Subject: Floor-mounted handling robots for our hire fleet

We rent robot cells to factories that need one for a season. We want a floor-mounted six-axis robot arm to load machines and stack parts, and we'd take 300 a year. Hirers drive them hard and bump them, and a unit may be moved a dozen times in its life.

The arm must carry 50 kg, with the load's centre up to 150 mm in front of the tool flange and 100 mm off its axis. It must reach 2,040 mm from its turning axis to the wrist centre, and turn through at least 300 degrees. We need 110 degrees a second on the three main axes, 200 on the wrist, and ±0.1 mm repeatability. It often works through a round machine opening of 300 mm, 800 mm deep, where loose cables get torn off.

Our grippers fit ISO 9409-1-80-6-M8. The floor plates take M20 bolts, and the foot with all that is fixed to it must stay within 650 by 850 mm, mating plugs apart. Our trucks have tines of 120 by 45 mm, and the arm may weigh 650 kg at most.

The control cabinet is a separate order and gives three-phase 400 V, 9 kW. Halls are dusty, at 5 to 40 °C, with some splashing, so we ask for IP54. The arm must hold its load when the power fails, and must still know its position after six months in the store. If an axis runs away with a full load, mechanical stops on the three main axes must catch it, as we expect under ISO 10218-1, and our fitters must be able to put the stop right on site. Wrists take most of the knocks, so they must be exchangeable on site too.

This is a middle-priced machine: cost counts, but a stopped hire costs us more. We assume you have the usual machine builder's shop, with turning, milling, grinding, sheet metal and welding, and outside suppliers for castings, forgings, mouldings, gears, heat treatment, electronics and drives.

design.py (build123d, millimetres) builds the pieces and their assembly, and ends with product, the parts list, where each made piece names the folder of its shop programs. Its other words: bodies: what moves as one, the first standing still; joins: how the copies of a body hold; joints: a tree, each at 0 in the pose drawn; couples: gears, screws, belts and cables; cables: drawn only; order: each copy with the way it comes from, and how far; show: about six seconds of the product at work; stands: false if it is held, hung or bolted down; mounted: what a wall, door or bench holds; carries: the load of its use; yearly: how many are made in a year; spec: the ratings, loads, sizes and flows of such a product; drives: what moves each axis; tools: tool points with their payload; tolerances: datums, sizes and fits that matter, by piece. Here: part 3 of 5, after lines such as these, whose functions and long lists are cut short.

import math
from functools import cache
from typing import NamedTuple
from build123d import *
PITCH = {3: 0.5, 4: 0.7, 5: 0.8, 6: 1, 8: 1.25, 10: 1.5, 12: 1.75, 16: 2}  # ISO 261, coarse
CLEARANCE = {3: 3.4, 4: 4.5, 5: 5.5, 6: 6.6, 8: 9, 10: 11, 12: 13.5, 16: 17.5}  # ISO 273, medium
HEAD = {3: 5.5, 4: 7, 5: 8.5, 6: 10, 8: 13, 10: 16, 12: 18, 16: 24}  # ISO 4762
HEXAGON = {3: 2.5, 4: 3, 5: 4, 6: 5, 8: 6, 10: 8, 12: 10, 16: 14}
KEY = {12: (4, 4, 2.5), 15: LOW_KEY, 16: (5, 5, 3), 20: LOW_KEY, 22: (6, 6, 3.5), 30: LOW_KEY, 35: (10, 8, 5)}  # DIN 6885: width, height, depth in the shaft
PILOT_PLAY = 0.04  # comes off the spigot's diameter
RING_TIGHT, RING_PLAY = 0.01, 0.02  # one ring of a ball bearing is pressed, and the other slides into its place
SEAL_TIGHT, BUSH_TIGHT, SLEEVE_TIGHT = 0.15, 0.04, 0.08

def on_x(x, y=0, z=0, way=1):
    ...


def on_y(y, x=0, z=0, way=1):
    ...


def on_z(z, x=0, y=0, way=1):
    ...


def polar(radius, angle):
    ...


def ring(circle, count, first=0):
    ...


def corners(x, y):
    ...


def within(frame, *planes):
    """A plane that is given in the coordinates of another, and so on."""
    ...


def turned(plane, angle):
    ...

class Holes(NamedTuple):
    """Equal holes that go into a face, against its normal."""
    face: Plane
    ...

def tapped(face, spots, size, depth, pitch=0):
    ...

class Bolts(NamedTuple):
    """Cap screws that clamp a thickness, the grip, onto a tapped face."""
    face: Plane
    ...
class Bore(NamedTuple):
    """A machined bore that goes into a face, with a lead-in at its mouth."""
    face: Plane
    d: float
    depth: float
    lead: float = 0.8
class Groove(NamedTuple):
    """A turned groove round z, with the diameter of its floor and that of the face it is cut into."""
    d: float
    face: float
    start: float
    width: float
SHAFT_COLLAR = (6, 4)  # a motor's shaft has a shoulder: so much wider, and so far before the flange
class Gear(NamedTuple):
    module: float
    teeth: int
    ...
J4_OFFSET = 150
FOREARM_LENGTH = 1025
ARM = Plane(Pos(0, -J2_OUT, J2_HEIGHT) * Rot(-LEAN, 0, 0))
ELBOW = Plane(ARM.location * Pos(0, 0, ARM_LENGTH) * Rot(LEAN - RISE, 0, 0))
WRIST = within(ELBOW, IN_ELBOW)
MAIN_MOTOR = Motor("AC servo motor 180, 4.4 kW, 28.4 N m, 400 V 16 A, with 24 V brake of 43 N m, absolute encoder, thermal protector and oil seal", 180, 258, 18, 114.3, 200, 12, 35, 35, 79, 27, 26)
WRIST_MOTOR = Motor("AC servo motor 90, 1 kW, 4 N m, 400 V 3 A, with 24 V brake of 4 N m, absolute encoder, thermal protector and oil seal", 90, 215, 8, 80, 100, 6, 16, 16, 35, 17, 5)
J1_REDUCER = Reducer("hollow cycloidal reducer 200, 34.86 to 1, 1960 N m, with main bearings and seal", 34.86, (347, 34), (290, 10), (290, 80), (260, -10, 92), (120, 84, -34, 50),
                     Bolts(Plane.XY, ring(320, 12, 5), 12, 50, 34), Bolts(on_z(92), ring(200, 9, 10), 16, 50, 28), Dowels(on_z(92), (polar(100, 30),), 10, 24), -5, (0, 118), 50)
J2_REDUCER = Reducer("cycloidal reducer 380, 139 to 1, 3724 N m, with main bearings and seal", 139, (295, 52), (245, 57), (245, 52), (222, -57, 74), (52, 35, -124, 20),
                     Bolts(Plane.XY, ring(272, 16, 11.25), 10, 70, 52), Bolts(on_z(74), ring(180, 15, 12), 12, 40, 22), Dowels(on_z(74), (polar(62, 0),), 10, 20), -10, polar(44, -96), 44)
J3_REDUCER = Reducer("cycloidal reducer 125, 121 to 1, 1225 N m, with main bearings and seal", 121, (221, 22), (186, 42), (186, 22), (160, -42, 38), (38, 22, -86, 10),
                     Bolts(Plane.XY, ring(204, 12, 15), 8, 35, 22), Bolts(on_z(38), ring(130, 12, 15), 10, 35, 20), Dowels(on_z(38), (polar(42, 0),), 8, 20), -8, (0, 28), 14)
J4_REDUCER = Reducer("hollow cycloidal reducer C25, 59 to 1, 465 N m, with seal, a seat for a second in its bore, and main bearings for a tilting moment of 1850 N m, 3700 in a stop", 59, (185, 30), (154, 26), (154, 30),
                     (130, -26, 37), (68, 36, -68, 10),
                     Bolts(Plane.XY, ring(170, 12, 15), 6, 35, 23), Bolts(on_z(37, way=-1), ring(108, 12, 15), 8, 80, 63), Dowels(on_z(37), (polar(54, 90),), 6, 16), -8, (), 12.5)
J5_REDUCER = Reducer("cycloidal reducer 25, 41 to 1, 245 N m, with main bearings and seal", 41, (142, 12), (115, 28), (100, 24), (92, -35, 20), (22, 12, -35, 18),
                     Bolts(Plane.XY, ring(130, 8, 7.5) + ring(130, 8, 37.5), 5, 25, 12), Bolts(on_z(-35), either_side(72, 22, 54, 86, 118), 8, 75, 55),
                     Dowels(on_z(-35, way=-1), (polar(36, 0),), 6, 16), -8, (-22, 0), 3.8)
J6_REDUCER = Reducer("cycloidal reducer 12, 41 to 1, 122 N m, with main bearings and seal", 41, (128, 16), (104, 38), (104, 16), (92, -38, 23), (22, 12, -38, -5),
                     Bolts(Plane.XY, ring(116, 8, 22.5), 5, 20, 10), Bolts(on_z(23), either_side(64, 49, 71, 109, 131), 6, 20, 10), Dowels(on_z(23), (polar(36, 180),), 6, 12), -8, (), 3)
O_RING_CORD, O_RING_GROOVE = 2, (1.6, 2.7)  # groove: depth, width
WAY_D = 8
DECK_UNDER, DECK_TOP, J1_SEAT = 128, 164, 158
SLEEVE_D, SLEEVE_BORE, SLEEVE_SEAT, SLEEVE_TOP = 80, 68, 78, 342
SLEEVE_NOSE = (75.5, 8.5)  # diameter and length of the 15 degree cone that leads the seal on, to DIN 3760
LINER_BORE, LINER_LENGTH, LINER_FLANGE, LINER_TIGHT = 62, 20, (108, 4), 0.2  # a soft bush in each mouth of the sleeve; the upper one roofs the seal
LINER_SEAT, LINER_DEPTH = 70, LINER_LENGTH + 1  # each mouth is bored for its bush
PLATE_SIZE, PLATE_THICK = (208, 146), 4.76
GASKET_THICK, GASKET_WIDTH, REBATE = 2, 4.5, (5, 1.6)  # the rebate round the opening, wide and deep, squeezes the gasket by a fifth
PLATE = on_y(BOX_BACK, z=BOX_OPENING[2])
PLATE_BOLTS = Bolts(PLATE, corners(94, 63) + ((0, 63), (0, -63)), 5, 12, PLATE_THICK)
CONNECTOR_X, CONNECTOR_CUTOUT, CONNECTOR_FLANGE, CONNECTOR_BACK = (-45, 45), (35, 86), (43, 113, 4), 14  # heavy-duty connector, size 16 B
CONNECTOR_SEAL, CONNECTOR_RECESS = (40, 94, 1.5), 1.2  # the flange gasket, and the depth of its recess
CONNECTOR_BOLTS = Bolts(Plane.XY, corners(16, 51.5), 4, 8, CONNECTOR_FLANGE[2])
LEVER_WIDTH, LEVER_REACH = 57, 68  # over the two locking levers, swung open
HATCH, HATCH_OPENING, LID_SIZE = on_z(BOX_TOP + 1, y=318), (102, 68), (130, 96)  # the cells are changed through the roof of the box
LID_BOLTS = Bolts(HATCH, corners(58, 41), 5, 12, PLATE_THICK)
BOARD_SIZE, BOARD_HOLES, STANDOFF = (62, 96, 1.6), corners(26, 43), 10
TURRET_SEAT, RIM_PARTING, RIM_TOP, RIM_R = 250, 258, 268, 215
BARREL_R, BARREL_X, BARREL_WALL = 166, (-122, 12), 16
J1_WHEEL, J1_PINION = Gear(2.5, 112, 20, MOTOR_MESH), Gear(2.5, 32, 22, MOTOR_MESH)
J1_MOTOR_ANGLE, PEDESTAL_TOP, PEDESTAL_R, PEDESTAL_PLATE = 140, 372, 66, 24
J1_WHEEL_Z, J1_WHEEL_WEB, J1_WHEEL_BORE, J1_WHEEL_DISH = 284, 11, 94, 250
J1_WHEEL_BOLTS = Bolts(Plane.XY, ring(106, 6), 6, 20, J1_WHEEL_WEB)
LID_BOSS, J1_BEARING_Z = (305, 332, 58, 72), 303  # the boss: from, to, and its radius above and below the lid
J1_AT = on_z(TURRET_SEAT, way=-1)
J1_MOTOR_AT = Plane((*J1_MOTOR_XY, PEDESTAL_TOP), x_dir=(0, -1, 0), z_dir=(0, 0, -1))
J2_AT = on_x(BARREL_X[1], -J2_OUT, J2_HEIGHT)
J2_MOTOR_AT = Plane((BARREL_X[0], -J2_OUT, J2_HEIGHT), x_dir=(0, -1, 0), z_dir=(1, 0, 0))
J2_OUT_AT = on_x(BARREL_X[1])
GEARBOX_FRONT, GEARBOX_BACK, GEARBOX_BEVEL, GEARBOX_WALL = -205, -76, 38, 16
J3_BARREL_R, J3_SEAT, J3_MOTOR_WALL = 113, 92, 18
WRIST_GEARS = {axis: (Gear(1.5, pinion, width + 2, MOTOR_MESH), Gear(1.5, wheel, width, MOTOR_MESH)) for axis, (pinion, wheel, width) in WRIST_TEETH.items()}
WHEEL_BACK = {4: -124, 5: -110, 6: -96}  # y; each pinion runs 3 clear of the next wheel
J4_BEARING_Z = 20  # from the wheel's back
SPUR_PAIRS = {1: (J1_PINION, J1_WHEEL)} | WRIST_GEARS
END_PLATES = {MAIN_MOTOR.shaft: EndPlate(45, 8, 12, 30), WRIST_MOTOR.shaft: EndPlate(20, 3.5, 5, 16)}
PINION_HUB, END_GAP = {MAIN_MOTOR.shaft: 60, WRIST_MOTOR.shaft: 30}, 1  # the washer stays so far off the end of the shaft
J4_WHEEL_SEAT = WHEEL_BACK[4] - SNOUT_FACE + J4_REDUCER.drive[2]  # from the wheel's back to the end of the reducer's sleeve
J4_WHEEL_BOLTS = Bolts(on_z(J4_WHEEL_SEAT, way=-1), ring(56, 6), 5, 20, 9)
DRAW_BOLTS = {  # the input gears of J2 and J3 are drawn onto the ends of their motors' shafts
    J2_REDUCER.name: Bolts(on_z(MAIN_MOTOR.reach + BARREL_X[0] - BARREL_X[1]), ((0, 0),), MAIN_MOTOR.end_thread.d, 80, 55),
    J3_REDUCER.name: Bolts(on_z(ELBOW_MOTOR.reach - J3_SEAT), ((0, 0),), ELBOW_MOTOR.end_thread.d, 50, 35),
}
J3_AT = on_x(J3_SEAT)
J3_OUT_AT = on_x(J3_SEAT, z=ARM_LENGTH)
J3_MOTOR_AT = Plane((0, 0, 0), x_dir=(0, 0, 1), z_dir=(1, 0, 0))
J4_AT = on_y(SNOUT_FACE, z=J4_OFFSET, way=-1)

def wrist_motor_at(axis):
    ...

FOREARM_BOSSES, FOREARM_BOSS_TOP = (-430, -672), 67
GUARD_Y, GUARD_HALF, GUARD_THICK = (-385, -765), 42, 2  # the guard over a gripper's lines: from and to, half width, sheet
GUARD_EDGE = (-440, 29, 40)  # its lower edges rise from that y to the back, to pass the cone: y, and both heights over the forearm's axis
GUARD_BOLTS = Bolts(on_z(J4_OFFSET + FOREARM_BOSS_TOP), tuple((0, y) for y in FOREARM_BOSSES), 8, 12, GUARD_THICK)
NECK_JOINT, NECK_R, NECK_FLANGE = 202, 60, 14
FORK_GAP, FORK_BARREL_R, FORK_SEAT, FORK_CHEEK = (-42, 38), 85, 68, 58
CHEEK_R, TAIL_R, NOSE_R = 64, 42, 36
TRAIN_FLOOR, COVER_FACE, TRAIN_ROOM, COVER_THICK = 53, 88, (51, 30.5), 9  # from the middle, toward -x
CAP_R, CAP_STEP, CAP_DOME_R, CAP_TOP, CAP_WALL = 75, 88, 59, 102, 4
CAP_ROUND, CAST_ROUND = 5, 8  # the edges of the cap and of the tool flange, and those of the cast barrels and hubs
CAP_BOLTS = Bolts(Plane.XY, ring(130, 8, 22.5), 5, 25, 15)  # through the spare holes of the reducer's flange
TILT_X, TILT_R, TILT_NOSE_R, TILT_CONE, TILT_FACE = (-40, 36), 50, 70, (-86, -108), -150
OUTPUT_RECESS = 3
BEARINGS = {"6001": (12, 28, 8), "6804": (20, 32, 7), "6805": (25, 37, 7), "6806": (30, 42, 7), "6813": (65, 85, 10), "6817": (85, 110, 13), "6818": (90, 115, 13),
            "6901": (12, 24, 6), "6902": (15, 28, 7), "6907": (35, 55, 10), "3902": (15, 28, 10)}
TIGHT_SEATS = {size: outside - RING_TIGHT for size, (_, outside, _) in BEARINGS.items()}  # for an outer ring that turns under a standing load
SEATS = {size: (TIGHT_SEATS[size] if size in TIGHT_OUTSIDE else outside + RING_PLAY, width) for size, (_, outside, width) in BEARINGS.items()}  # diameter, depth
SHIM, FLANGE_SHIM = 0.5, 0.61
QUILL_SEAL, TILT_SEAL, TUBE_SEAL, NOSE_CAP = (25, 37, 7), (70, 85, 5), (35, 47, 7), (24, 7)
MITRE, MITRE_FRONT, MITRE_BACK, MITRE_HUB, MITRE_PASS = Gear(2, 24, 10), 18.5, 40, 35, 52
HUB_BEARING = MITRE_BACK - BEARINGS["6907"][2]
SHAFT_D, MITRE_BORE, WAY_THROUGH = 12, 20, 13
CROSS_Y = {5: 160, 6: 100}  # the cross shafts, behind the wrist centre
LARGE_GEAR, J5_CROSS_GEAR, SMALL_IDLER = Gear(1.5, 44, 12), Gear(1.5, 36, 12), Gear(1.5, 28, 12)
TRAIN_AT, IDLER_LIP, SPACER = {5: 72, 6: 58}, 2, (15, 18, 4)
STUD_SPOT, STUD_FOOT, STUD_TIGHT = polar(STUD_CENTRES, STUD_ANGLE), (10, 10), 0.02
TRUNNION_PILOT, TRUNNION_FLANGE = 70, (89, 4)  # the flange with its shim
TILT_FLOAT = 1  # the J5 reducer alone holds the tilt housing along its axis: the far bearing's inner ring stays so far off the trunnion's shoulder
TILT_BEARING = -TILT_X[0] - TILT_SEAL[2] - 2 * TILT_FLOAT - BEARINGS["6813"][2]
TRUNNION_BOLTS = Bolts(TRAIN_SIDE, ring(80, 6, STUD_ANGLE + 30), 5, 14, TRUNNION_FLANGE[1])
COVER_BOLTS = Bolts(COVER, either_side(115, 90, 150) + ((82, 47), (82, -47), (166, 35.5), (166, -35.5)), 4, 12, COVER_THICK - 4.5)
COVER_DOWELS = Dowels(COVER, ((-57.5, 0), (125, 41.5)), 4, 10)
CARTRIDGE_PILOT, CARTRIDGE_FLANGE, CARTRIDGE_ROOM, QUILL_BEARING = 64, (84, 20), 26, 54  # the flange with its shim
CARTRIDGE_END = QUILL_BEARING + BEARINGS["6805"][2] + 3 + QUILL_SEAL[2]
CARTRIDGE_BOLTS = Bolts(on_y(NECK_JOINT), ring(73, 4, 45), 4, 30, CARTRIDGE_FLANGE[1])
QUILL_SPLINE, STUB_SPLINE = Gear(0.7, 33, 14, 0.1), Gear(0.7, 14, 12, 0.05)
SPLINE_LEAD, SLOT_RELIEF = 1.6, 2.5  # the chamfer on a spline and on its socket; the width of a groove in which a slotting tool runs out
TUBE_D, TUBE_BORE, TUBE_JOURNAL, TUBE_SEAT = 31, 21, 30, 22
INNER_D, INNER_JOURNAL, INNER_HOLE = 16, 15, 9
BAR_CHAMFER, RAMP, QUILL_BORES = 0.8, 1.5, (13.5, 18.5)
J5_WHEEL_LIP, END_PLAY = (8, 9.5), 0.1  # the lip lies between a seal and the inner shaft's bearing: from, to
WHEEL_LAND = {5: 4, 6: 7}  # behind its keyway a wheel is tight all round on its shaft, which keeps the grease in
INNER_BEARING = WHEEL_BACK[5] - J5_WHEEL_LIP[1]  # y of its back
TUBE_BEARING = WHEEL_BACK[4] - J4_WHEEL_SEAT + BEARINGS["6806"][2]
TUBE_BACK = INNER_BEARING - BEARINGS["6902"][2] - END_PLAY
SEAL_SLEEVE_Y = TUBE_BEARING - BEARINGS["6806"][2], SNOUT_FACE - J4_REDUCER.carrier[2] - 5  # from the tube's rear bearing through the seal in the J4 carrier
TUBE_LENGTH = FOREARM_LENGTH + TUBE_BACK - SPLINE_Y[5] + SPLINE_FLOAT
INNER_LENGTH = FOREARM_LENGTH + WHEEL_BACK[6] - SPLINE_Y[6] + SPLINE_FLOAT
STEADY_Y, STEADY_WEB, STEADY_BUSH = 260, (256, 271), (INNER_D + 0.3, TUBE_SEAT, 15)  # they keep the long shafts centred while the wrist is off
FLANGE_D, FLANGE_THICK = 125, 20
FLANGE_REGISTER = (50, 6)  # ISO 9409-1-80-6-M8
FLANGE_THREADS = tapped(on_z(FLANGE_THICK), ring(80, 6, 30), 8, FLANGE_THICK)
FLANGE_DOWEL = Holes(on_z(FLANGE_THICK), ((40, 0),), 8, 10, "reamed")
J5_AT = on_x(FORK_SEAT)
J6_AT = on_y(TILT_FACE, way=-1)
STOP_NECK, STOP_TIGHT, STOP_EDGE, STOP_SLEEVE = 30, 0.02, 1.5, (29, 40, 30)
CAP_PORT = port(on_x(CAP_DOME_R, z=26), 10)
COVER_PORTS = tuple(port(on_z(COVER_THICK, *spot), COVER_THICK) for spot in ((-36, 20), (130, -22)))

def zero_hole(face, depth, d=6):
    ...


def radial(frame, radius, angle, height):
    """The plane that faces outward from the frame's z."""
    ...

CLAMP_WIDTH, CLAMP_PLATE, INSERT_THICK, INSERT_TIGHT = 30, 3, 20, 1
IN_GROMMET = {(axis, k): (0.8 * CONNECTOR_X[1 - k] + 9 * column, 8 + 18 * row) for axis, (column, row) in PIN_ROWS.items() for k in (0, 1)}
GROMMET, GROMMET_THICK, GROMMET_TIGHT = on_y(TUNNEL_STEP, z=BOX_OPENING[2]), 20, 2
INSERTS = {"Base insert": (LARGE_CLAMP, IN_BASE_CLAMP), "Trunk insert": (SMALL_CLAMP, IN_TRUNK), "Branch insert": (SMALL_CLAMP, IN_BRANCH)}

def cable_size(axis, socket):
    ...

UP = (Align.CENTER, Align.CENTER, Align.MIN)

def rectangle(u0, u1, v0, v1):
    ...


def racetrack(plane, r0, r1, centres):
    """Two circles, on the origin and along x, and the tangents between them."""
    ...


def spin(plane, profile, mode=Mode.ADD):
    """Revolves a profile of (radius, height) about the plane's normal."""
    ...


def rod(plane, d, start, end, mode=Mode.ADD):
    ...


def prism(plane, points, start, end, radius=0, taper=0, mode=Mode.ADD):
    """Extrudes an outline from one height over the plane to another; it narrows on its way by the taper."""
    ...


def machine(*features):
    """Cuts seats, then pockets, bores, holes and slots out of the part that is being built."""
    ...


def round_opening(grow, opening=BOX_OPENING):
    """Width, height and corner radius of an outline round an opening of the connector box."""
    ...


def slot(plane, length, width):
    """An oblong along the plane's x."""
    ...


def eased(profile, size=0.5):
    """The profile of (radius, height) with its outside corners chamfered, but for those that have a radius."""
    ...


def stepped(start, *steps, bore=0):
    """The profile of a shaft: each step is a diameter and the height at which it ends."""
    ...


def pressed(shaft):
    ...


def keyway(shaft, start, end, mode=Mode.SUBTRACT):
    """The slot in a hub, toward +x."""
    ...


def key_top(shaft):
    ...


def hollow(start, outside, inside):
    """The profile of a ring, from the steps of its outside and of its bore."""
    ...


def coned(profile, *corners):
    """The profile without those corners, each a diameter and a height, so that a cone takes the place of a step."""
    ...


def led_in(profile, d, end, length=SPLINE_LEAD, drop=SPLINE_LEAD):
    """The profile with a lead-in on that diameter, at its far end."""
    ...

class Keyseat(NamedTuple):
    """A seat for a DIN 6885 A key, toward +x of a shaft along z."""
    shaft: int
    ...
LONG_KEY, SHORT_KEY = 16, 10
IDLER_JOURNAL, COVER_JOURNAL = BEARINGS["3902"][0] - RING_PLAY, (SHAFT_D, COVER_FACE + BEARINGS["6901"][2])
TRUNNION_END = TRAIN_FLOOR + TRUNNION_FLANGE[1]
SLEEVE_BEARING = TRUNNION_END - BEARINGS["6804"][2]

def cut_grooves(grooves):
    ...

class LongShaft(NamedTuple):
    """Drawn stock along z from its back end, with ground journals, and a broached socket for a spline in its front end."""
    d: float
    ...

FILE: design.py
STEADY_SHOULDER = FOREARM_LENGTH + TUBE_BACK - STEADY_Y - BEARINGS["6806"][2]
BUSH_SEAT = Bore(on_z(TUBE_LENGTH), TUBE_SEAT, 38, SPLINE_LEAD)

LONG_SHAFTS = {  # each is held lengthwise by its rear bearing alone, so the forearm is free to grow
    "Drive tube": LongShaft(TUBE_D, TUBE_BORE, TUBE_LENGTH, TUBE_JOURNAL, ((0, TUBE_BACK - SEAL_SLEEVE_Y[1]), (STEADY_SHOULDER, TUBE_LENGTH)),
                            Keyseat(TUBE_JOURNAL, WHEEL_LAND[5] + 9, SHORT_KEY), QUILL_SPLINE, BUSH_SEAT),
    "Inner shaft": LongShaft(INNER_D, 0, INNER_LENGTH, INNER_JOURNAL, ((0, WHEEL_BACK[6] - INNER_BEARING + BEARINGS["6902"][2]),),
                             Keyseat(INNER_JOURNAL, WHEEL_LAND[6] + 9, SHORT_KEY), STUB_SPLINE, Bore(on_z(INNER_LENGTH), INNER_HOLE, STUB_SPLINE.width + 7, SPLINE_LEAD)),
}


def make_long_shaft(name):
    shaft = LONG_SHAFTS[name]
    with BuildPart() as part:
        rod(Plane.XY, shaft.d, 0, shaft.length)
        chamfer(part.edges().filter_by(GeomType.CIRCLE), BAR_CHAMFER)
        if shaft.bore:
            rod(Plane.XY, shaft.bore, 0, shaft.length, Mode.SUBTRACT)
        for journal in shaft.journals:
            spin(Plane.XY, rectangle(shaft.journal / 2, shaft.d, *journal), Mode.SUBTRACT)
        shaft.seat.cut()
        machine(shaft.hole)
        cut_grooves([shaft.relief])
        prism(on_z(shaft.length), spline_socket(shaft.spline, shaft.hole.d), 0, -shaft.socket_depth, mode=Mode.SUBTRACT)
    return part.part


SEAL_SLEEVE_D, SEAL_SLEEVE_LENGTH, SEAL_TRACK, SEAL_CONE = 33, SEAL_SLEEVE_Y[0] - SEAL_SLEEVE_Y[1], 20, 4
SEAL_TRACK_AT = SEAL_SLEEVE_LENGTH - SEAL_TRACK
SEAL_SLEEVE_PROFILE = [(TUBE_JOURNAL / 2 + 0.1, 0), (SEAL_SLEEVE_D / 2, 0), (SEAL_SLEEVE_D / 2, SEAL_TRACK_AT - SEAL_CONE), (TUBE_SEAL[0] / 2, SEAL_TRACK_AT), (TUBE_SEAL[0] / 2, SEAL_SLEEVE_LENGTH),
                       (pressed(TUBE_JOURNAL) / 2, SEAL_SLEEVE_LENGTH), (pressed(TUBE_JOURNAL) / 2, SEAL_TRACK_AT), (TUBE_JOURNAL / 2 + 0.1, SEAL_TRACK_AT - RAMP)]


def make_seal_sleeve():
    """Shrunk on the drive tube: the shoulder of its rear bearing, and the hardened track of the seal in the J4 carrier"""
    with BuildPart() as sleeve:
        spin(Plane.XY, eased(SEAL_SLEEVE_PROFILE, 0.3))
    return sleeve.part


def stop_profile(pin):
    return stepped(-pin.seat, *([(pin.d, pin.shoulder)] if pin.d > STOP_NECK else []), (STOP_NECK, pin.free))


@cache
def make_stop_pin(pin):
    with BuildPart() as part:
        spin(Plane.XY, eased(stop_profile(pin), STOP_EDGE))
        machine(*pin.holes)
    return part.part


SLEEVE_PROFILE = led_in(stepped(DECK_UNDER, (SLEEVE_SEAT + SLEEVE_TIGHT, J1_SEAT), (SLEEVE_D, SLEEVE_TOP), bore=LINER_SEAT), SLEEVE_D, SLEEVE_TOP, SLEEVE_NOSE[1], (SLEEVE_D - SLEEVE_NOSE[0]) / 2)
SLEEVE_PROFILE += [(LINER_SEAT / 2, SLEEVE_TOP - LINER_DEPTH), (SLEEVE_BORE / 2, SLEEVE_TOP - LINER_DEPTH),
                   (SLEEVE_BORE / 2, DECK_UNDER + LINER_DEPTH), (LINER_SEAT / 2, DECK_UNDER + LINER_DEPTH)]
SLEEVE_EDGE = 1


def make_cable_sleeve():
    with BuildPart() as sleeve:
        spin(Plane.XY, eased(SLEEVE_PROFILE, SLEEVE_EDGE))
    return sleeve.part


TRUNNION_NOSE = BEARINGS["6813"][0] - RING_PLAY


def trunnion_profile():
    outside = [(TRUNNION_NOSE, TILT_BEARING + BEARINGS["6813"][2] + TILT_FLOAT), (TRUNNION_PILOT - PILOT_PLAY, TRAIN_FLOOR + FLANGE_SHIM), (TRUNNION_FLANGE[0], TRUNNION_END)]
    return hollow(TILT_BEARING, outside, [(SEATS["6907"][0], MITRE_BACK), (47, 45), (28.5, SLEEVE_BEARING - END_PLAY), (SEATS["6804"][0], TRUNNION_END)])


TRUNNION_HOLES = TRUNNION_BOLTS._replace(face=on_z(TRAIN_FLOOR)).clear._replace(depth=TRUNNION_FLANGE[1] - FLANGE_SHIM)


def make_trunnion():
    with BuildPart() as trunnion:
        spin(Plane.XY, eased(trunnion_profile()))
        machine(TRUNNION_HOLES)
    return trunnion.part


CARTRIDGE_FACE = NECK_JOINT - CROSS_Y[5]
CARTRIDGE_HOLES = CARTRIDGE_BOLTS._replace(face=on_z(CARTRIDGE_FACE)).clear._replace(depth=CARTRIDGE_FLANGE[1] - FLANGE_SHIM)
CARTRIDGE_GUIDE = CARTRIDGE_FLANGE[0] - PILOT_PLAY, CARTRIDGE_FACE + CARTRIDGE_FLANGE[1]
CARTRIDGE_PROFILE = led_in(hollow(HUB_BEARING, [(CARTRIDGE_PILOT - PILOT_PLAY, CARTRIDGE_FACE + FLANGE_SHIM), CARTRIDGE_GUIDE, (46, CARTRIDGE_END)],
                                  [(SEATS["6907"][0], MITRE_BACK), (47, 43), (33, QUILL_BEARING - END_PLAY), (SEATS["6805"][0], CARTRIDGE_END)]), *CARTRIDGE_GUIDE, 2, 0.7)


def make_cartridge():
    """Carries the quill in the neck of the fork; its flange centres the wrist on the forearm."""
    with BuildPart() as cartridge:
        spin(Plane.XY, eased(CARTRIDGE_PROFILE))
        machine(CARTRIDGE_HOLES)
    return cartridge.part


FLANGE_SHIMS = {"Cartridge shim": (CARTRIDGE_PILOT + 0.5, CARTRIDGE_FLANGE[0] - 1, CARTRIDGE_BOLTS), "Trunnion shim": (TRUNNION_PILOT + 0.5, TRUNNION_FLANGE[0], TRUNNION_BOLTS)}


def make_flange_shim(name):
    bore, outside, bolts = FLANGE_SHIMS[name]
    with BuildPart() as shim:
        with BuildSketch():
            Circle(outside / 2)
            Circle(bore / 2, mode=Mode.SUBTRACT)
            with Locations(*bolts.spots):
                Circle(CLEARANCE[bolts.size] / 2, mode=Mode.SUBTRACT)
        extrude(amount=FLANGE_SHIM)
    return shim.part


STUD_PROFILE = stepped(TRAIN_FLOOR - STUD_FOOT[1], (STUD_FOOT[0] + STUD_TIGHT, TRAIN_FLOOR), (SPACER[1], TRAIN_AT[6] + IDLER_LIP), (IDLER_JOURNAL, COVER_JOURNAL[1]))


def make_idler_stud():
    """Stands in the fork and in the cover, with both small idlers between them."""
    with BuildPart() as stud:
        spin(Plane.XY, eased(STUD_PROFILE))
    return stud.part


def cap_profile():
    """From the reducer's seat: a skirt round its flange, a step for the screws, and a dome."""
    (flange, thick), step, top = J5_REDUCER.flange, CAP_STEP - FORK_SEAT, CAP_TOP - FORK_SEAT
    pilot = J5_REDUCER.body[0] + 0.1
    outside = [(CAP_R, 1), (CAP_R, step, CAP_ROUND), (CAP_DOME_R, step), (CAP_DOME_R, top, CAP_ROUND), (0, top)]
    return eased(outside + stepped(1, (flange + 1, thick), (pilot, top - CAP_WALL))[:0:-1])


CAP_HOLES = CAP_BOLTS.clear._replace(depth=3), CAP_BOLTS.sunk(5)._replace(d=9.5)
CAP_POCKETS = Holes(on_z(J5_REDUCER.flange[1], way=-1), J5_REDUCER.case_bolts.spots, 9.5, 5.5, "sunk")  # over the heads of the reducer's own screws


def make_wrist_cap():
    with BuildPart() as cap:
        spin(Plane.XY, cap_profile())
        machine(*CAP_HOLES, CAP_POCKETS, CAP_PORT)
    return cap.part


FLANGE_ON_REDUCER = on_z(OUTPUT_RECESS - J6_REDUCER.carrier[2])
FLANGE_BOLTS = J6_REDUCER.output_bolts.on(FLANGE_ON_REDUCER)
FLANGE_HOLES = FLANGE_BOLTS.clear, FLANGE_BOLTS.sunk(FLANGE_THICK - OUTPUT_RECESS - FLANGE_BOLTS.grip), FLANGE_THREADS, FLANGE_DOWEL
FLANGE_CLOCK = J6_REDUCER.dowel.on(FLANGE_ON_REDUCER).slot
FLANGE_ZERO = zero_hole(radial(Plane.XY, FLANGE_D / 2, -90, FLANGE_THICK / 2), 8)


def flange_profile():
    r, (register, deep), recess = FLANGE_D / 2, FLANGE_REGISTER, J6_REDUCER.carrier[0] / 2 + PILOT_PLAY / 2
    return eased([(0, OUTPUT_RECESS), (recess, OUTPUT_RECESS), (recess, 0), (r, 0), (r, FLANGE_THICK, CAP_ROUND),
                  (register / 2, FLANGE_THICK), (register / 2, FLANGE_THICK - deep), (0, FLANGE_THICK - deep)])


def make_tool_flange():
    with BuildPart() as flange:
        spin(Plane.XY, flange_profile())
        machine(*FLANGE_HOLES, FLANGE_CLOCK, FLANGE_ZERO)
    return flange.part


# ---------------------------------------------------------------- spur gears
PRESSURE_ANGLE = 20


def flank(gear, teeth, radius, backlash):
    """Half the angle that a tooth spans at that radius, in degrees."""
    alpha, pitch = math.radians(PRESSURE_ANGLE), gear.module * teeth / 2
    there = math.acos(min(1, pitch * math.cos(alpha) / radius))
    return math.degrees((math.pi / 2 - backlash) / teeth + math.tan(alpha) - alpha - math.tan(there) + there)


def cut_teeth(gear, start):
    """Involute teeth, one of them on +x."""
    m, step = gear.module, 360 / gear.teeth
    root, tip = gear.tip / 2 - 2.25 * m, gear.tip / 2 + 0.1 * m
    radii = [root + 0.3 * m + (tip - root - 0.3 * m) * k / 4 for k in range(5)]
    foot = flank(gear, gear.teeth, radii[0], gear.backlash) + math.degrees(0.22 * m / root)
    edges = []
    for k in range(gear.teeth):
        rising, falling = ([Vector(polar(r, k * step + side * flank(gear, gear.teeth, r, gear.backlash))) for r in radii] for side in (-1, 1))
        before, after, next_one = (Vector(polar(root, k * step + a)) for a in (-foot, foot, step - foot))
        edges += [Edge.make_spline([before, *rising]), Edge.make_line(rising[-1], falling[-1]), Edge.make_spline([*falling[::-1], after]), Edge.make_line(after, next_one)]
    gaps = Face(Wire.make_circle(tip + m), [Wire(edges)])
    extrude(on_z(start) * gaps, gear.width, dir=(0, 0, 1), mode=Mode.SUBTRACT)


def spline_socket(spline, hole):
    """The outline that is broached in a hole, for the teeth of a spline to slide in."""
    inside, outside = hole / 2 - 0.1, spline.tip / 2 + 0.2 * spline.module
    radii = [inside + (outside - inside) * k / 3 for k in range(4)]
    space = [(r, side * flank(spline, spline.teeth, r, -spline.backlash)) for side in (-1, 1) for r in radii[::-side]]
    return [polar(r, k * 360 / spline.teeth + angle) for k in range(spline.teeth) for r, angle in space]


class Wheel(NamedTuple):
    """A spur gear with its hub. A keyed one is pressed on its shaft, or drawn against its shoulder."""
    gear: Gear
    teeth_at: float
    profile: list
    shaft: int = 0
    seat: tuple = ()  # the length of the bore that has the keyway
    grooves: tuple = ()


def pinion_seat(motor):
    return motor.reach + END_GAP - SHAFT_COLLAR[1]


def motor_pinion(motor, pinion, middle):
    """Along z from the shoulder of the shaft; its teeth have their middle so far from the motor's face. The washer bears on its end, or on the floor of a recess."""
    start, seat, hub = middle - SHAFT_COLLAR[1] - pinion.width / 2, pinion_seat(motor), PINION_HUB[motor.shaft]
    end = start + pinion.width
    outside = [(hub, start), (pinion.tip, end), *([(hub, seat)] if seat > end else [])]
    inside = [(motor.shaft, seat), *([(END_PLATES[motor.shaft].d + 2, end)] if end > seat else [])]
    return Wheel(pinion, start, hollow(0, outside, inside), motor.shaft, (0, seat))


def idler(gear):
    return Wheel(gear, 0, hollow(0, [(gear.tip, gear.width)], [(25, IDLER_LIP), (SEATS["3902"][0], gear.width)]))


def keyway_relief(shaft, start):
    return Groove(2 * key_top(shaft) + 1.4, pressed(shaft), start, SLOT_RELIEF)


def wheel_table():
    (_, j4), (_, j5), (_, j6), large = *WRIST_GEARS.values(), LARGE_GEAR
    j4_length, j5_length, j6_length, through_length = J4_WHEEL_SEAT + 4, WHEEL_BACK[5] - TUBE_BEARING, WHEEL_BACK[6] - INNER_BEARING, COVER_FACE - TRAIN_AT[5]
    sleeve, boss, (track, seal, _), bearing_end = J4_REDUCER.drive[0], TRAIN_AT[6] - TRUNNION_END, QUILL_SEAL, J5_WHEEL_LIP[1] + SEATS["6902"][1]
    j5_relief, j6_relief = keyway_relief(TUBE_JOURNAL, bearing_end + WHEEL_LAND[5]), keyway_relief(INNER_JOURNAL, WHEEL_LAND[6])
    mouth, nose = (seal + 0.8, 1.2), (track - 3.5, j6_length - 4.5)  # the seal between the J5 and the J6 wheel is led into the one and onto the other
    j5_bore = [mouth, (seal, J5_WHEEL_LIP[0]), (24.5, J5_WHEEL_LIP[1]), (TIGHT_SEATS["6902"], bearing_end), (j5_relief.face, j5_length)]

    return {
        "J1 centre gear": Wheel(J1_WHEEL, 0, hollow(0, [(J1_WHEEL.tip, J1_WHEEL.width)], [(J1_WHEEL_BORE, J1_WHEEL_WEB), (J1_WHEEL_DISH, J1_WHEEL.width)])),
        "J1 pinion": motor_pinion(MAIN_MOTOR, J1_PINION, PEDESTAL_TOP - J1_WHEEL_Z - J1_WHEEL.width / 2),
        "J4 wheel": Wheel(j4, 0, hollow(0, [(j4.tip, j4.width), (91, J4_BEARING_Z), (BEARINGS["6817"][0], j4_length)],
                                        [(sleeve, J4_WHEEL_SEAT - J4_WHEEL_BOLTS.grip), (39, WHEEL_BACK[4] - TUBE_BEARING), (TIGHT_SEATS["6806"], J4_WHEEL_SEAT), (sleeve + PILOT_PLAY, j4_length)])),
        "J5 wheel": Wheel(j5, 0, coned(hollow(0, [(j5.tip, j5.width), (42, j5_length - 3), (36, j5_length)], j5_bore), mouth), TUBE_JOURNAL, (j5_relief.start + SLOT_RELIEF, j5_length), (j5_relief,)),
        "J6 wheel": Wheel(j6, 0, coned(hollow(0, [(j6.tip, j6.width), (track, nose[1]), (nose[0], j6_length)], [(j6_relief.face, j6_length)]), nose),
                          INNER_JOURNAL, (j6_relief.start + SLOT_RELIEF, j6_length), (j6_relief,)),
        **{f"J{axis} pinion": motor_pinion(WRIST_MOTOR, pinion, GEARBOX_BACK - WHEEL_BACK[axis] + wheel.width / 2) for axis, (pinion, wheel) in WRIST_GEARS.items()},
        "J5 cross gear": Wheel(J5_CROSS_GEAR, 0, hollow(0, [(J5_CROSS_GEAR.tip, large.width)], [(pressed(MITRE_BORE), large.width)]), MITRE_BORE, (0, large.width)),
        "Through gear": Wheel(large, 0, hollow(0, [(large.tip, large.width), (19, through_length)], [(pressed(SHAFT_D), through_length)]), SHAFT_D, (0, through_length)),
        "J6 train gear": Wheel(large, 0, hollow(-boss, [(26, 0), (large.tip, large.width)], [(pressed(MITRE_BORE), large.width)]), MITRE_BORE, (-boss, large.width)),
        "Large idler": idler(large),
        "Small idler": idler(SMALL_IDLER),
    }


WHEELS = wheel_table()
WHEEL_HOLES = {"J1 centre gear": J1_WHEEL_BOLTS.clear, "J4 wheel": J4_WHEEL_BOLTS.clear}


def make_wheel(name):
    wheel = WHEELS[name]
    with BuildPart() as part:
        spin(Plane.XY, eased(wheel.profile, 0.4))
        cut_grooves(wheel.grooves)
        if wheel.shaft:
            keyway(wheel.shaft, *wheel.seat)
        machine(WHEEL_HOLES.get(name))
        cut_teeth(wheel.gear, wheel.teeth_at)
    return part.part


# ---------------------------------------------------------------- covers, plate and board
COVER_SEATS = [Bore(on_z(0, y, way=-1), SEATS["6901"][0], SEATS["6901"][1] + SHIM, 0.4) for y in (0, *CROSS_Y.values())]
COVER_STUD = Bore(on_z(0, *STUD_SPOT, way=-1), BEARINGS["3902"][0], COVER_SEATS[0].depth, 0.4)
COVER_SCREWS, COVER_PINS = COVER_BOLTS._replace(face=Plane.XY), COVER_DOWELS._replace(face=Plane.XY)
COVER_OUTLINE, COVER_EDGE = (CHEEK_R - 0.5, TAIL_R - 0.5, CROSS_Y[5]), 2


def make_gear_cover():
    with BuildPart() as cover:
        extrude(racetrack(Plane.XY, *COVER_OUTLINE), COVER_THICK, dir=(0, 0, 1))
        chamfer(cover.faces().sort_by(Axis.Z)[-1].edges(), COVER_EDGE)
        machine(*COVER_SEATS, COVER_STUD, *COVER_PORTS, COVER_SCREWS.clear, COVER_SCREWS.sunk(COVER_THICK - COVER_SCREWS.grip), COVER_PINS.above, COVER_PINS.slot)
    return cover.part


PLATE_CORNER, CUTOUT_CORNER = 6, 2
PLATE_THREADS = tapped(on_z(PLATE_THICK), [(x + u, v) for x in CONNECTOR_X for u, v in CONNECTOR_BOLTS.spots], CONNECTOR_BOLTS.size, PLATE_THICK)
BOARD_SPOTS = tuple((y, x) for x, y in BOARD_HOLES)
STANDOFF_THREADS = tapped(on_z(PLATE_THICK), BOARD_SPOTS, 3, PLATE_THICK)
LUG_THICK, LOCK_WASHER = 1, 0.5
EARTH_BOLTS = Bolts(on_z(0, way=-1), ((-16, 48),), 4, 6, LUG_THICK + LOCK_WASHER)
EARTH_THREAD = tapped(on_z(PLATE_THICK), [(x, -y) for x, y in EARTH_BOLTS.spots], EARTH_BOLTS.size, PLATE_THICK)


def make_connector_plate():
    with BuildPart() as plate:
        with BuildSketch():
            RectangleRounded(*PLATE_SIZE, PLATE_CORNER)
            with Locations(*[(x, 0) for x in CONNECTOR_X]):
                RectangleRounded(*CONNECTOR_CUTOUT, CUTOUT_CORNER, mode=Mode.SUBTRACT)
            with Locations(*PLATE_BOLTS.spots):
                Circle(CLEARANCE[PLATE_BOLTS.size] / 2, mode=Mode.SUBTRACT)
        extrude(amount=PLATE_THICK)
        machine(PLATE_THREADS, EARTH_THREAD)
    return plate.part


def make_line_guard():
    """A folded hood on the bosses of the forearm; a gripper's lines run under it, on both sides of the bosses."""
    (back, front), (rise_from, low, high), top, inside = GUARD_Y, GUARD_EDGE, J4_OFFSET + FOREARM_BOSS_TOP, GUARD_HALF - GUARD_THICK
    roof, under = top + GUARD_THICK, J4_OFFSET - 1
    with BuildPart() as guard:
        prism(Plane.XZ, [(-GUARD_HALF, J4_OFFSET), (GUARD_HALF, J4_OFFSET), (GUARD_HALF, roof, 2 * GUARD_THICK), (-GUARD_HALF, roof, 2 * GUARD_THICK)], -back, -front)
        prism(Plane.XZ, [(-inside, under), (inside, under), (inside, top, GUARD_THICK), (-inside, top, GUARD_THICK)], -back - 1, 1 - front, mode=Mode.SUBTRACT)
        below = [(front - 1, under), (back + 1, under), (back + 1, J4_OFFSET + high), (rise_from, J4_OFFSET + low), (front - 1, J4_OFFSET + low)]
        prism(on_x(0), below, -GUARD_HALF - 1, GUARD_HALF + 1, mode=Mode.SUBTRACT)
        machine(GUARD_BOLTS.clear)
    return guard.part


def make_battery_lid():
    with BuildPart() as lid:
        with BuildSketch():
            RectangleRounded(*LID_SIZE, PLATE_CORNER)
            with Locations(*LID_BOLTS.spots):
                Circle(CLEARANCE[LID_BOLTS.size] / 2, mode=Mode.SUBTRACT)
        extrude(amount=PLATE_THICK)
        machine(STANDOFF_THREADS)
    return lid.part


def make_gasket(opening):
    with BuildPart() as gasket:
        with BuildSketch():
            RectangleRounded(*round_opening(GASKET_WIDTH, opening))
            RectangleRounded(*round_opening(0, opening), mode=Mode.SUBTRACT)
        extrude(amount=GASKET_THICK)
    return gasket.part


def cable_holes(leads, thick):
    return [Holes(on_z(thick), (spot,), cable_size(*lead), thick) for lead, spot in leads.items()]


GROMMET_HOLES = cable_holes(IN_GROMMET, GROMMET_THICK)


def make_grommet():
    """Shuts the connector box behind the harness."""
    with BuildPart() as grommet:
        with BuildSketch():
            RectangleRounded(*round_opening(GROMMET_TIGHT))
        extrude(amount=GROMMET_THICK)
        machine(*GROMMET_HOLES)
    return grommet.part


def insert_holes(name):
    return cable_holes(INSERTS[name][1], INSERT_THICK)


@cache
def make_insert(name):
    """It is slit to each hole with a knife when the cables are laid in"""
    with BuildPart() as insert:
        rod(Plane.XY, INSERTS[name][0].bore + INSERT_TIGHT, 0, INSERT_THICK)
        machine(*insert_holes(name))
    return insert.part


BOARD_CORNER, BOARD_HOLE = 3, 3.2
CELLS, CELL_PEGS, PEG_HOLE = ((-11, -16), (11, -16)), ((-6, 2.75), (6, 49.25)), 2.65  # two AA holders, each from its plus pin


def make_battery_board():
    with BuildPart() as board:
        with BuildSketch():
            RectangleRounded(*BOARD_SIZE[:2], BOARD_CORNER)
            with Locations(*BOARD_HOLES):
                Circle(BOARD_HOLE / 2, mode=Mode.SUBTRACT)
            with Locations(*CELLS), Locations(*CELL_PEGS):
                Circle(PEG_HOLE / 2, mode=Mode.SUBTRACT)
        extrude(amount=BOARD_SIZE[2])
    return board.part


# ---------------------------------------------------------------- bought: motors
def motor_levels(motor):
    """Heights of the encoder cap's end, of the body's end, and of the two ends of the rotor's room."""
    return -motor.length - 0.16 * motor.side - 8, -motor.length, 0.2 * motor.side + 32 - motor.length, -motor.flange - 0.1 * motor.side


@cache
def make_motor_stator(motor):
    half, (cap, end, back, front) = motor.side / 2, motor_levels(motor)
    with BuildPart() as stator:
        with BuildSketch(on_z(end)):
            Rectangle(motor.side, motor.side)
            with Locations(*corners(half, half)):
                Circle(0.228 * motor.side, mode=Mode.SUBTRACT)
        extrude(amount=-motor.flange - end)
        prism(Plane.XY, corners(half, half), -motor.flange, 0, 0.1 * motor.side)
        spin(Plane.XY, eased(stepped(cap, (0.52 * motor.side, end), (motor.side / 2, -1), (motor.pilot - PILOT_PLAY, 3)), 1))
        for k in (0, 1):
            rod(motor.socket(k), motor.plug_size(k) + 5, -1, 4)
            rod(motor.socket(k), motor.plug_size(k), 4, 14)
        room = stepped(cap + 4, (0.44 * motor.side, end - 2), (motor.shaft + 0.6, end + 6), (0.62 * motor.side, back - 8), (motor.shaft + 0.6, back),
                       (0.52 * motor.side, front), (motor.shaft + SHAFT_COLLAR[0] + 0.6, 4))
        spin(Plane.XY, room, Mode.SUBTRACT)
        machine(motor.bolts.clear)
    return stator.part


@cache
def make_motor_rotor(motor):
    cap, end, back, front = motor_levels(motor)
    width, height, _ = KEY[motor.shaft]
    key, collar = Keyseat(motor.shaft, 0.55 * motor.reach, 0.75 * motor.reach), (motor.shaft + SHAFT_COLLAR[0], SHAFT_COLLAR[1])
    with BuildPart() as rotor:
        spin(Plane.XY, eased(stepped(cap + 10, (8, end + 8), (motor.shaft, back + 3), (0.52 * motor.side - 2, front - 3), collar, (motor.shaft, motor.reach))))
        extrude(slot(key.floor, key.length, width), height, dir=(1, 0, 0))
        machine(motor.end_thread)
    return rotor.part


@cache
def make_motor_brake(motor):
    _, end, back, _ = motor_levels(motor)
    with BuildPart() as brake:
        spin(Plane.XY, stepped(end + 6, (0.62 * motor.side, back - 18), (0.5 * motor.side, back - 15), (0.6 * motor.side, back - 11), bore=motor.shaft + 0.6))
    return brake.part


@cache
def make_motor_encoder(motor):
    cap, end, _, _ = motor_levels(motor)
    with BuildPart() as encoder:
        spin(Plane.XY, stepped(cap + 7, (0.34 * motor.side, end - 6), (0.44 * motor.side, end - 2), bore=8.6))
    return encoder.part


PLUG_BEND, PLUG_REACH = 26, 34


@cache
def make_motor_plug(size):
    """A keyed right-angle plug on a socket along z; its cable leaves toward +x."""
    with BuildPart() as plug:
        spin(Plane.XY, eased(stepped(4, (size + 5, 17), (size, PLUG_BEND + size / 2)), 1.5))
        spin(on_x(0, z=PLUG_BEND), eased(stepped(0, (size - 2, PLUG_REACH - 10), (size + 1, PLUG_REACH)), 1))
        rod(Plane.XY, size, 0, 14, Mode.SUBTRACT)
    return plug.part


# ---------------------------------------------------------------- bought: reducers
RUNNING_GAP = 0.5


def reducer_cavity(reducer):
    """The ring in which the carrier's bearings and the cycloid discs sit: diameter, from, to."""
    low, high = -reducer.spigot[1], reducer.body[1]
    return reducer.carrier[0] + 0.35 * (min(reducer.spigot[0], reducer.body[0]) - reducer.carrier[0]), low + 0.35 * (high - low), low + 0.65 * (high - low)


def piloted(d):
    """The spigot that slides into a bore of that size."""
    return d - PILOT_PLAY


def make_reducer_case(reducer):
    (flange, thick), (spigot, depth), (body, top), (deep, wide) = reducer.flange, reducer.spigot, reducer.body, O_RING_GROOVE
    inside, (race, start, end) = reducer.carrier[0] + 2 * RUNNING_GAP, reducer_cavity(reducer)
    outside = stepped(-depth, (piloted(spigot), 0), (flange, thick), *([(body, top)] if top > thick else []))[1:-1]
    bolts = reducer.case_bolts
    with BuildPart() as case:
        spin(Plane.XY, eased(outside + stepped(-depth, (inside, start), (race, end), (inside, top))[-2:0:-1], 0.8))
        spin(Plane.XY, rectangle(spigot / 2 - deep, spigot, reducer.o_ring - wide / 2, reducer.o_ring + wide / 2), Mode.SUBTRACT)
        spare = CAP_BOLTS.spots if reducer is J5_REDUCER else ()
        machine(bolts.clear._replace(face=on_z(thick), spots=bolts.spots + spare, depth=thick), *([bolts.sunk(thick - bolts.grip)] if bolts.grip < thick else []))
    return case.part


def through_bolted(reducer):
    return reducer.output_bolts.grip == reducer.carrier[2] - reducer.carrier[1]


def sleeve_race(reducer, gap=0):
    """The bearing in which a hollow reducer carries its input sleeve."""
    return rectangle(reducer.drive[0] / 2 - 1, reducer.drive[0] / 2 + 6 + gap, -6 - gap, 4 + gap)


def make_reducer_carrier(reducer):
    (d, low, high), (race, start, end), (drive, *_) = reducer.carrier, reducer_cavity(reducer), reducer.drive
    d = piloted(d)
    with BuildPart() as carrier:
        spin(Plane.XY, eased(stepped(low, (d, start + RUNNING_GAP), (race - 2 * RUNNING_GAP, end - RUNNING_GAP), (d, high), bore=drive + 2 * RUNNING_GAP)))
        if reducer in (J2_REDUCER, J3_REDUCER, J6_REDUCER):
            rod(Plane.XY, drive + 4, reducer.drive[3] + 4, high)
        if reducer in (J1_REDUCER, J4_REDUCER):
            spin(Plane.XY, rectangle(reducer.drive[1] / 2, drive / 2 + 2, reducer.drive[3] + 2, high))
            spin(Plane.XY, sleeve_race(reducer, 0.1), Mode.SUBTRACT)
        if reducer is J4_REDUCER:
            machine(Bore(on_z(high), *TUBE_SEAL[1:], 0.5), Bore(on_z(high - TUBE_SEAL[2]), TUBE_SEAL[0] + 5, 4, 0))
        machine(reducer.output_bolts.clear if through_bolted(reducer) else reducer.output_bolts.threads, reducer.dowel.below)
        if reducer.way:
            machine(Holes(on_z(high), (reducer.way,), WAY_D, high - low))
    return carrier.part


J1_SLEEVE_BOLTS = J1_WHEEL_BOLTS._replace(face=on_z(J1_REDUCER.drive[2], way=-1))
J4_SLEEVE_BOLTS = J4_WHEEL_BOLTS._replace(face=on_z(J4_REDUCER.drive[2], way=-1))
SLEEVE_BOLTS = {J1_REDUCER.name: J1_SLEEVE_BOLTS, J4_REDUCER.name: J4_SLEEVE_BOLTS}

def make_reducer_input(reducer):
    d, bore, start, end = reducer.drive
    with BuildPart() as gear:
        if reducer.name in DRAW_BOLTS:
            bolt, r = DRAW_BOLTS[reducer.name], bore / 2
            deep = bolt.face.origin.Z
            spin(Plane.XY, eased([(r, start), (d / 2, start), (d / 2, end), (0, end), (0, deep), (r, deep)]))
            keyway(bore, start, deep)
            machine(bolt.clear, bolt.sunk(end - deep - bolt.grip))
        else:
            (journal, _, width), shoulder = BEARINGS["6818"], TURRET_SEAT - J1_BEARING_Z
            spigot = [(journal, shoulder), (J1_WHEEL_BORE - PILOT_PLAY, start)] if reducer is J1_REDUCER else []
            spin(Plane.XY, eased(stepped(shoulder - width if spigot else start, *spigot, (d, end), bore=bore if reducer.name in SLEEVE_BOLTS else pressed(bore))))
            if reducer.name in SLEEVE_BOLTS:
                spin(Plane.XY, sleeve_race(reducer))
                machine(SLEEVE_BOLTS[reducer.name].threads)
            else:
                keyway(bore, start, end)
    return gear.part


def make_o_ring(reducer):
    with BuildPart() as o_ring:
        Torus(reducer.spigot[0] / 2 - O_RING_GROOVE[0] + O_RING_CORD / 2, O_RING_CORD / 2)
    return o_ring.part


# ---------------------------------------------------------------- bought: gears, bearings and seals
@cache
def make_mitre_gear(bore):
    """A straight mitre gear with its apex on the origin, its hub toward +z and a tooth on +x."""
    m, half = MITRE.module, math.sqrt(0.5)
    cone = m * MITRE.teeth * half
    toe = 1 - MITRE.width / cone

    def heel(height, across=0):
        return Vector((cone + height) * half, across, (cone - height) * half)

    teeth = MITRE.teeth / half
    side = []
    for height in (-1.25 * m, -0.6 * m, 0, 0.55 * m, 1.15 * m):
        radius = cone + height
        angle = math.radians(180 / teeth - flank(MITRE, teeth, radius, 0.04))
        side.append((radius * math.cos(angle) - cone, radius * math.sin(angle)))
    section = [heel(h, -a) for h, a in side[::-1]] + [heel(h, a) for h, a in side]
    gap = Solid.make_loft([Wire.make_polygon([p * k for p in section]) for k in (0.55, 1.1)], ruled=True)
    tip, root, back = heel(m), heel(-1.45 * m), heel(-2.4 * m)
    inside = pressed(bore) / 2
    blank = [(inside, root.Z * toe), (root.X * toe, root.Z * toe), (tip.X * toe, tip.Z * toe), (tip.X, tip.Z), (back.X, back.Z),
             (MITRE_HUB / 2 + 2, MITRE_BACK - 10), (MITRE_HUB / 2, MITRE_BACK - 10), (MITRE_HUB / 2, MITRE_BACK - 0.5), (MITRE_HUB / 2 - 0.5, MITRE_BACK), (inside, MITRE_BACK)]
    with BuildPart() as gear:
        spin(Plane.XY, blank)
        keyway(bore, 0, MITRE_BACK)
        add([Rot(0, 0, (k + 0.5) * 360 / MITRE.teeth) * gap for k in range(MITRE.teeth)], mode=Mode.SUBTRACT)
    return gear.part


@cache
def make_bearing_ring(size, outer):
    """The balls, which run in the groove of the inner ring, and the seals or the cage, which lie back from the faces, are drawn with the outer ring"""
    bore, outside, width = BEARINGS[size]
    groove, split, land = (bore + share * (outside - bore) for share in (0.2, 0.32, 0.68))
    near, far = 0.3 * width, 0.7 * width
    with BuildPart() as bearing_ring:
        if outer:
            inside = [(land, 0.4), (split + 0.1, near + 0.04), (groove + 0.1, far - 0.04), (split + 0.1, width - 0.4), (land, width)]
            spin(Plane.XY, eased(hollow(0, [(outside, width)], inside), 0.3))
        else:
            spin(Plane.XY, eased(stepped(0, (split, near), (groove, far), (split, width), bore=bore - RING_TIGHT), 0.3))
    return bearing_ring.part


@cache
def make_ring(bore, outside, length):
    """A shim, a spacer, a bush or a needle bearing."""
    with BuildPart() as plain_ring:
        spin(Plane.XY, stepped(0, (outside, length), bore=bore))
    return plain_ring.part


def make_shim(bore, outside):
    return make_ring(bore + 0.05, outside - 0.1, SHIM)


def make_end_cap(outside, width):
    r = (outside + SEAL_TIGHT) / 2
    with BuildPart() as cap:
        spin(Plane.XY, eased([(0, 0), (r, 0), (r, width), (r - 1.6, width), (r - 1.6, 1.6), (0, 1.6)], 0.4))
    return cap.part


@cache
def make_sleeve_liner():
    r, seat, (flange, thick) = LINER_BORE / 2, (LINER_SEAT + LINER_TIGHT) / 2, LINER_FLANGE
    with BuildPart() as liner:
        spin(Plane.XY, [(r, -LINER_LENGTH, 2), (seat, -LINER_LENGTH, 1), (seat, 0), (flange / 2, 0), (flange / 2, thick, 2), (r, thick, 6)])
    return liner.part


@cache
def make_shaft_seal(shaft, outside, width, dust_lip=False):
    r, h = shaft / 2, (outside + SEAL_TIGHT - shaft) / 2
    section = ((0.93, 0), (1, 0.1), (1, 0.9), (0.93, 1), (0.72, 1), (0.72, 0.28), (0.3, 0.28), (0.3, 0.95), (0.23, 0.95), (0, 0.72), (0.2, 0.28))
    section += ((0, 0.06), (0.02, 0)) if dust_lip else ((0.22, 0),)
    with BuildPart() as seal:
        spin(Plane.XY, [(r + a * h, b * width) for a, b in section])
    return seal.part


# ---------------------------------------------------------------- bought: fasteners and fittings
def socket(plane, across, depth):
    prism(plane, ring(across / math.cos(math.pi / 6), 6), 0, -depth, mode=Mode.SUBTRACT)


@cache
def make_cap_screw(size, length):
    r, head, tip = size / 2, HEAD[size] / 2, PITCH[size] / 2
    with BuildPart() as screw:
        spin(Plane.XY, [(0, -length), (r - tip, -length), (r, tip - length), (r, 0), (head, 0), (head, 0.9 * size), (head - 0.1 * size, size), (0, size)])
        socket(on_z(size), HEXAGON[size], 0.55 * size)
    return screw.part


def countersink(size):
    """Radius and height of the head of an ISO 10642 screw."""
    return 1.12 * size, 0.62 * size


@cache
def make_end_screw(plate):
    r, (head, high), tip = plate.size / 2, countersink(plate.size), PITCH[plate.size] / 2
    with BuildPart() as screw:
        spin(Plane.XY, [(0, -plate.length), (r - tip, -plate.length), (r, tip - plate.length), (r, -high), (head, 0), (0, 0)])
        socket(Plane.XY, round(0.64 * plate.size), 0.38 * plate.size)
    return screw.part


@cache
def make_end_washer(plate):
    hole, (head, _) = CLEARANCE[plate.size] / 2, countersink(plate.size)
    with BuildPart() as washer:
        spin(Plane.XY, eased([(hole, 0), (plate.d / 2, 0), (plate.d / 2, plate.thick), (head, plate.thick), (hole, plate.thick + hole - head)], 0.3))
    return washer.part


@cache
def make_grease_plug(size, length):
    with BuildPart() as plug:
        spin(Plane.XY, [(0, -length), (0.38 * size, -length), (size / 2, 0.12 * size - length), (size / 2, 0), (0, 0)])
        socket(Plane.XY, size / 2, 0.4 * length)
    return plug.part


@cache
def make_dowel(d, length):
    with BuildPart() as pin:
        spin(Plane.XY, eased(stepped(0, (d, length)), 0.1 * d))
    return pin.part


@cache
def make_key(shaft, length):
    width, height, _ = KEY[shaft]
    with BuildPart() as key:
        extrude(slot(Plane.XY, length, width), height, dir=(0, 0, 1))
    return key.part


def make_circlip(circlip):
    r, lug, gap = circlip.groove / 2, circlip.lug, 2 * circlip.eye
    across = gap / 2 + 0.4 * abs(lug)
    eyes = [(side * across, -math.sqrt((r + 0.52 * lug) ** 2 - across ** 2)) for side in (1, -1)]
    edges = sorted([(r, 0), (r + 0.8 * circlip.width, 0.2 * circlip.width)], reverse=True)  # off centre: it thins toward its lugs
    with BuildPart() as clip:
        with BuildSketch():
            for (radius, y), mode in zip(edges, (Mode.ADD, Mode.SUBTRACT)):
                with Locations((0, y)):
                    Circle(radius, mode=mode)
            with Locations(*eyes):
                Circle(0.48 * abs(lug))
                Circle(circlip.eye / 2, mode=Mode.SUBTRACT)
            Rectangle(gap, circlip.groove, align=(Align.CENTER, Align.MAX), mode=Mode.SUBTRACT)
        extrude(amount=circlip.thick)
    return clip.part


@cache
def make_clamp(clamp):
    """Drawn shut, with its cover plate, as one piece"""
    with BuildPart() as block:
        prism(Plane.XY, corners(clamp.long / 2, CLAMP_WIDTH / 2), 0, clamp.bolts.grip, 3)
        rod(clamp.way(Plane.XY), clamp.bore, -CLAMP_WIDTH, CLAMP_WIDTH, Mode.SUBTRACT)
        machine(clamp.bolts.clear)
    return block.part


@cache
def make_connector(columns, rows):
    """A keyed bulkhead housing with its insert and its two locking levers, in one piece"""
    (wide, high, thick), (w, h), lever = CONNECTOR_FLANGE, CONNECTOR_CUTOUT, LEVER_WIDTH / 2
    with BuildPart() as connector:
        prism(Plane.XY, corners(wide / 2, high / 2), 0, thick, 4)
        prism(Plane.XY, corners(CONNECTOR_SEAL[0] / 2 + 0.3, CONNECTOR_SEAL[1] / 2 + 0.3), 0, CONNECTOR_RECESS, 4, mode=Mode.SUBTRACT)
        prism(Plane.XY, corners(wide / 2 - 1, h / 2 + 3), thick, 29, 5)
        prism(Plane.XY, corners(w / 2 - 0.5, h / 2 - 0.5), CONNECTOR_RECESS, -CONNECTOR_BACK, 2.5)
        for end in (1, -1):
            rod(on_x(0, 26 * end, 16), 7, -lever, lever)
            rod(on_x(0, (LEVER_REACH - 5) * end, 24), 8, -lever, lever)
            for side in (1, -1):
                cheek = [(end * y, z) for y, z in ((18, 10), (LEVER_REACH, 16), (LEVER_REACH, 30), (44, 30), (36, 38), (26, 34), (18, 22))]
                prism(on_x(0), cheek, side * (lever - 4), side * (lever - 1), 3)
        prism(Plane.XY, corners(w / 2, h / 2), 12, 29, 3, mode=Mode.SUBTRACT)
        with Locations(on_z(12)), GridLocations(28 / columns, 72 / rows, columns, rows):
            Cylinder(5 / columns, 11, align=UP)
        prism(Plane.XY, rectangle(-3, 3, h / 2 - 3, h / 2 + 1), 12, 27)
        machine(CONNECTOR_BOLTS.clear)
    return connector.part


@cache
def make_connector_seal():
    with BuildPart() as seal:
        with BuildSketch():
            RectangleRounded(*CONNECTOR_SEAL[:2], 4)
            RectangleRounded(*CONNECTOR_CUTOUT, CUTOUT_CORNER, mode=Mode.SUBTRACT)
        extrude(amount=CONNECTOR_SEAL[2])
    return seal.part


@cache
def make_standoff():
    with BuildPart() as standoff:
        prism(Plane.XY, ring(6.35, 6), 0, STANDOFF)
        rod(Plane.XY, 3, -4.5, 0)
        rod(Plane.XY, 3, STANDOFF - 7, STANDOFF, Mode.SUBTRACT)
    return standoff.part


def make_lock_washer():
    with BuildPart() as washer:
        spin(Plane.XY, stepped(0, (8, LOCK_WASHER), bore=4.3))
    return washer.part


def make_earth_lug():
    with BuildPart() as lug:
        spin(Plane.XY, stepped(0, (8, LUG_THICK), bore=4.3))
        prism(Plane.XY, rectangle(3.2, 10, -2, 2), 0, LUG_THICK)
        rod(on_x(8, z=2.2), 4.4, 0, 8)
    return lug.part


# ---------------------------------------------------------------- where each copy stands, and the body that carries it
def in_mesh(at, wheel_at, wheel, pinion):
    """The pinion's plane, turned so that its teeth stand in the wheel's gaps."""
    centre = wheel_at.to_local_coords(at.origin)
    toward = math.degrees(math.atan2(centre.Y, centre.X))
    x, y = polar(1, toward + 180 + (toward * wheel.teeth / 360 - 0.5) * 360 / pinion.teeth)
    return Plane(at.origin, x_dir=wheel_at.x_dir * x + wheel_at.y_dir * y, z_dir=at.z_dir)


def mitred(mate, axis):
    """The plane of the mitre gear along that axis whose teeth stand in the gaps of its mate."""
    seen = mate.to_local_coords(mate.origin + axis)
    return turned(Plane(mate.origin, x_dir=mate.z_dir, z_dir=axis), math.degrees(math.atan2(seen.Y, seen.X)) + 180 / MITRE.teeth)


def along_forearm(y, like=ELBOW):
    return Plane(ELBOW.from_local_coords((0, y, J4_OFFSET)), x_dir=like.x_dir, z_dir=-ELBOW.y_dir)


def across_wrist(u=0, v=0):
    return within(WRIST, on_x(0, way=-1), on_z(0, u, v))


def facing_back(plane, z):
    return within(plane, on_z(z, way=-1))


STUD_AT = in_mesh(across_wrist(*STUD_SPOT), across_wrist(), LARGE_GEAR, SMALL_IDLER)
CROSS_AT = {6: in_mesh(across_wrist(CROSS_Y[6]), STUD_AT, SMALL_IDLER, LARGE_GEAR)}
CROSS_AT[5] = in_mesh(across_wrist(CROSS_Y[5]), CROSS_AT[6], LARGE_GEAR, J5_CROSS_GEAR)
QUILL_AT, STUB_AT = (mitred(CROSS_AT[axis], WRIST.y_dir) for axis in (5, 6))
SLEEVE_AT = THROUGH_AT = across_wrist()
J6_INPUT_AT = mitred(SLEEVE_AT, -WRIST.y_dir)
SHAFT_AT = {  # body and plane
    **{f"J{axis} cross shaft": (f"J{axis} cross shaft", CROSS_AT[axis]) for axis in (5, 6)}, "J6 sleeve": ("J6 sleeve", SLEEVE_AT), "J6 input shaft": ("J6 input shaft", J6_INPUT_AT),
    "J5 through shaft": ("J5 through shaft", THROUGH_AT), "J5 quill": ("drive tube", QUILL_AT), "J6 stub": ("inner shaft", STUB_AT),
    "Drive tube": ("drive tube", along_forearm(TUBE_BACK, QUILL_AT)), "Inner shaft": ("inner shaft", along_forearm(WHEEL_BACK[6], STUB_AT)),
}
CASE_AT = {1: J1_AT, 2: J2_AT, 3: within(ELBOW, J3_AT), 4: within(ELBOW, J4_AT), 5: within(WRIST, J5_AT), 6: within(WRIST, J6_AT)}
CARRIER_AT = CASE_AT | {2: within(ARM, J2_OUT_AT), 3: within(ARM, J3_OUT_AT)}
MOTOR_AT = {1: J1_MOTOR_AT, 2: J2_MOTOR_AT, 3: within(ELBOW, J3_MOTOR_AT)} | {axis: within(ELBOW, wrist_motor_at(axis)) for axis in WRIST_GEARS}
WHEEL_AT = {1: on_z(J1_WHEEL_Z), 4: along_forearm(WHEEL_BACK[4]), 5: along_forearm(WHEEL_BACK[5], QUILL_AT), 6: along_forearm(WHEEL_BACK[6], STUB_AT)}
ROTOR_AT = MOTOR_AT | {axis: in_mesh(MOTOR_AT[axis], WHEEL_AT[axis], wheel, pinion) for axis, (pinion, wheel) in SPUR_PAIRS.items()}
PINION_AT = {axis: ROTOR_AT[axis].offset(SHAFT_COLLAR[1]) for axis in SPUR_PAIRS}
INPUT_AT = CASE_AT | {2: J2_MOTOR_AT.offset(BARREL_X[1] - BARREL_X[0]), 3: MOTOR_AT[3].offset(J3_SEAT), 6: J6_INPUT_AT.offset(-TILT_FACE)}
CARTRIDGE_AT = within(WRIST, on_y(CROSS_Y[5]))
CONNECTOR_AT = [within(PLATE, on_z(PLATE_THICK, x)) for x in CONNECTOR_X]
BOARD_AT = turned(facing_back(HATCH, -STANDOFF), 90)
LUG_AT = within(PLATE, EARTH_BOLTS.face, on_z(0, *EARTH_BOLTS.spots[0]))
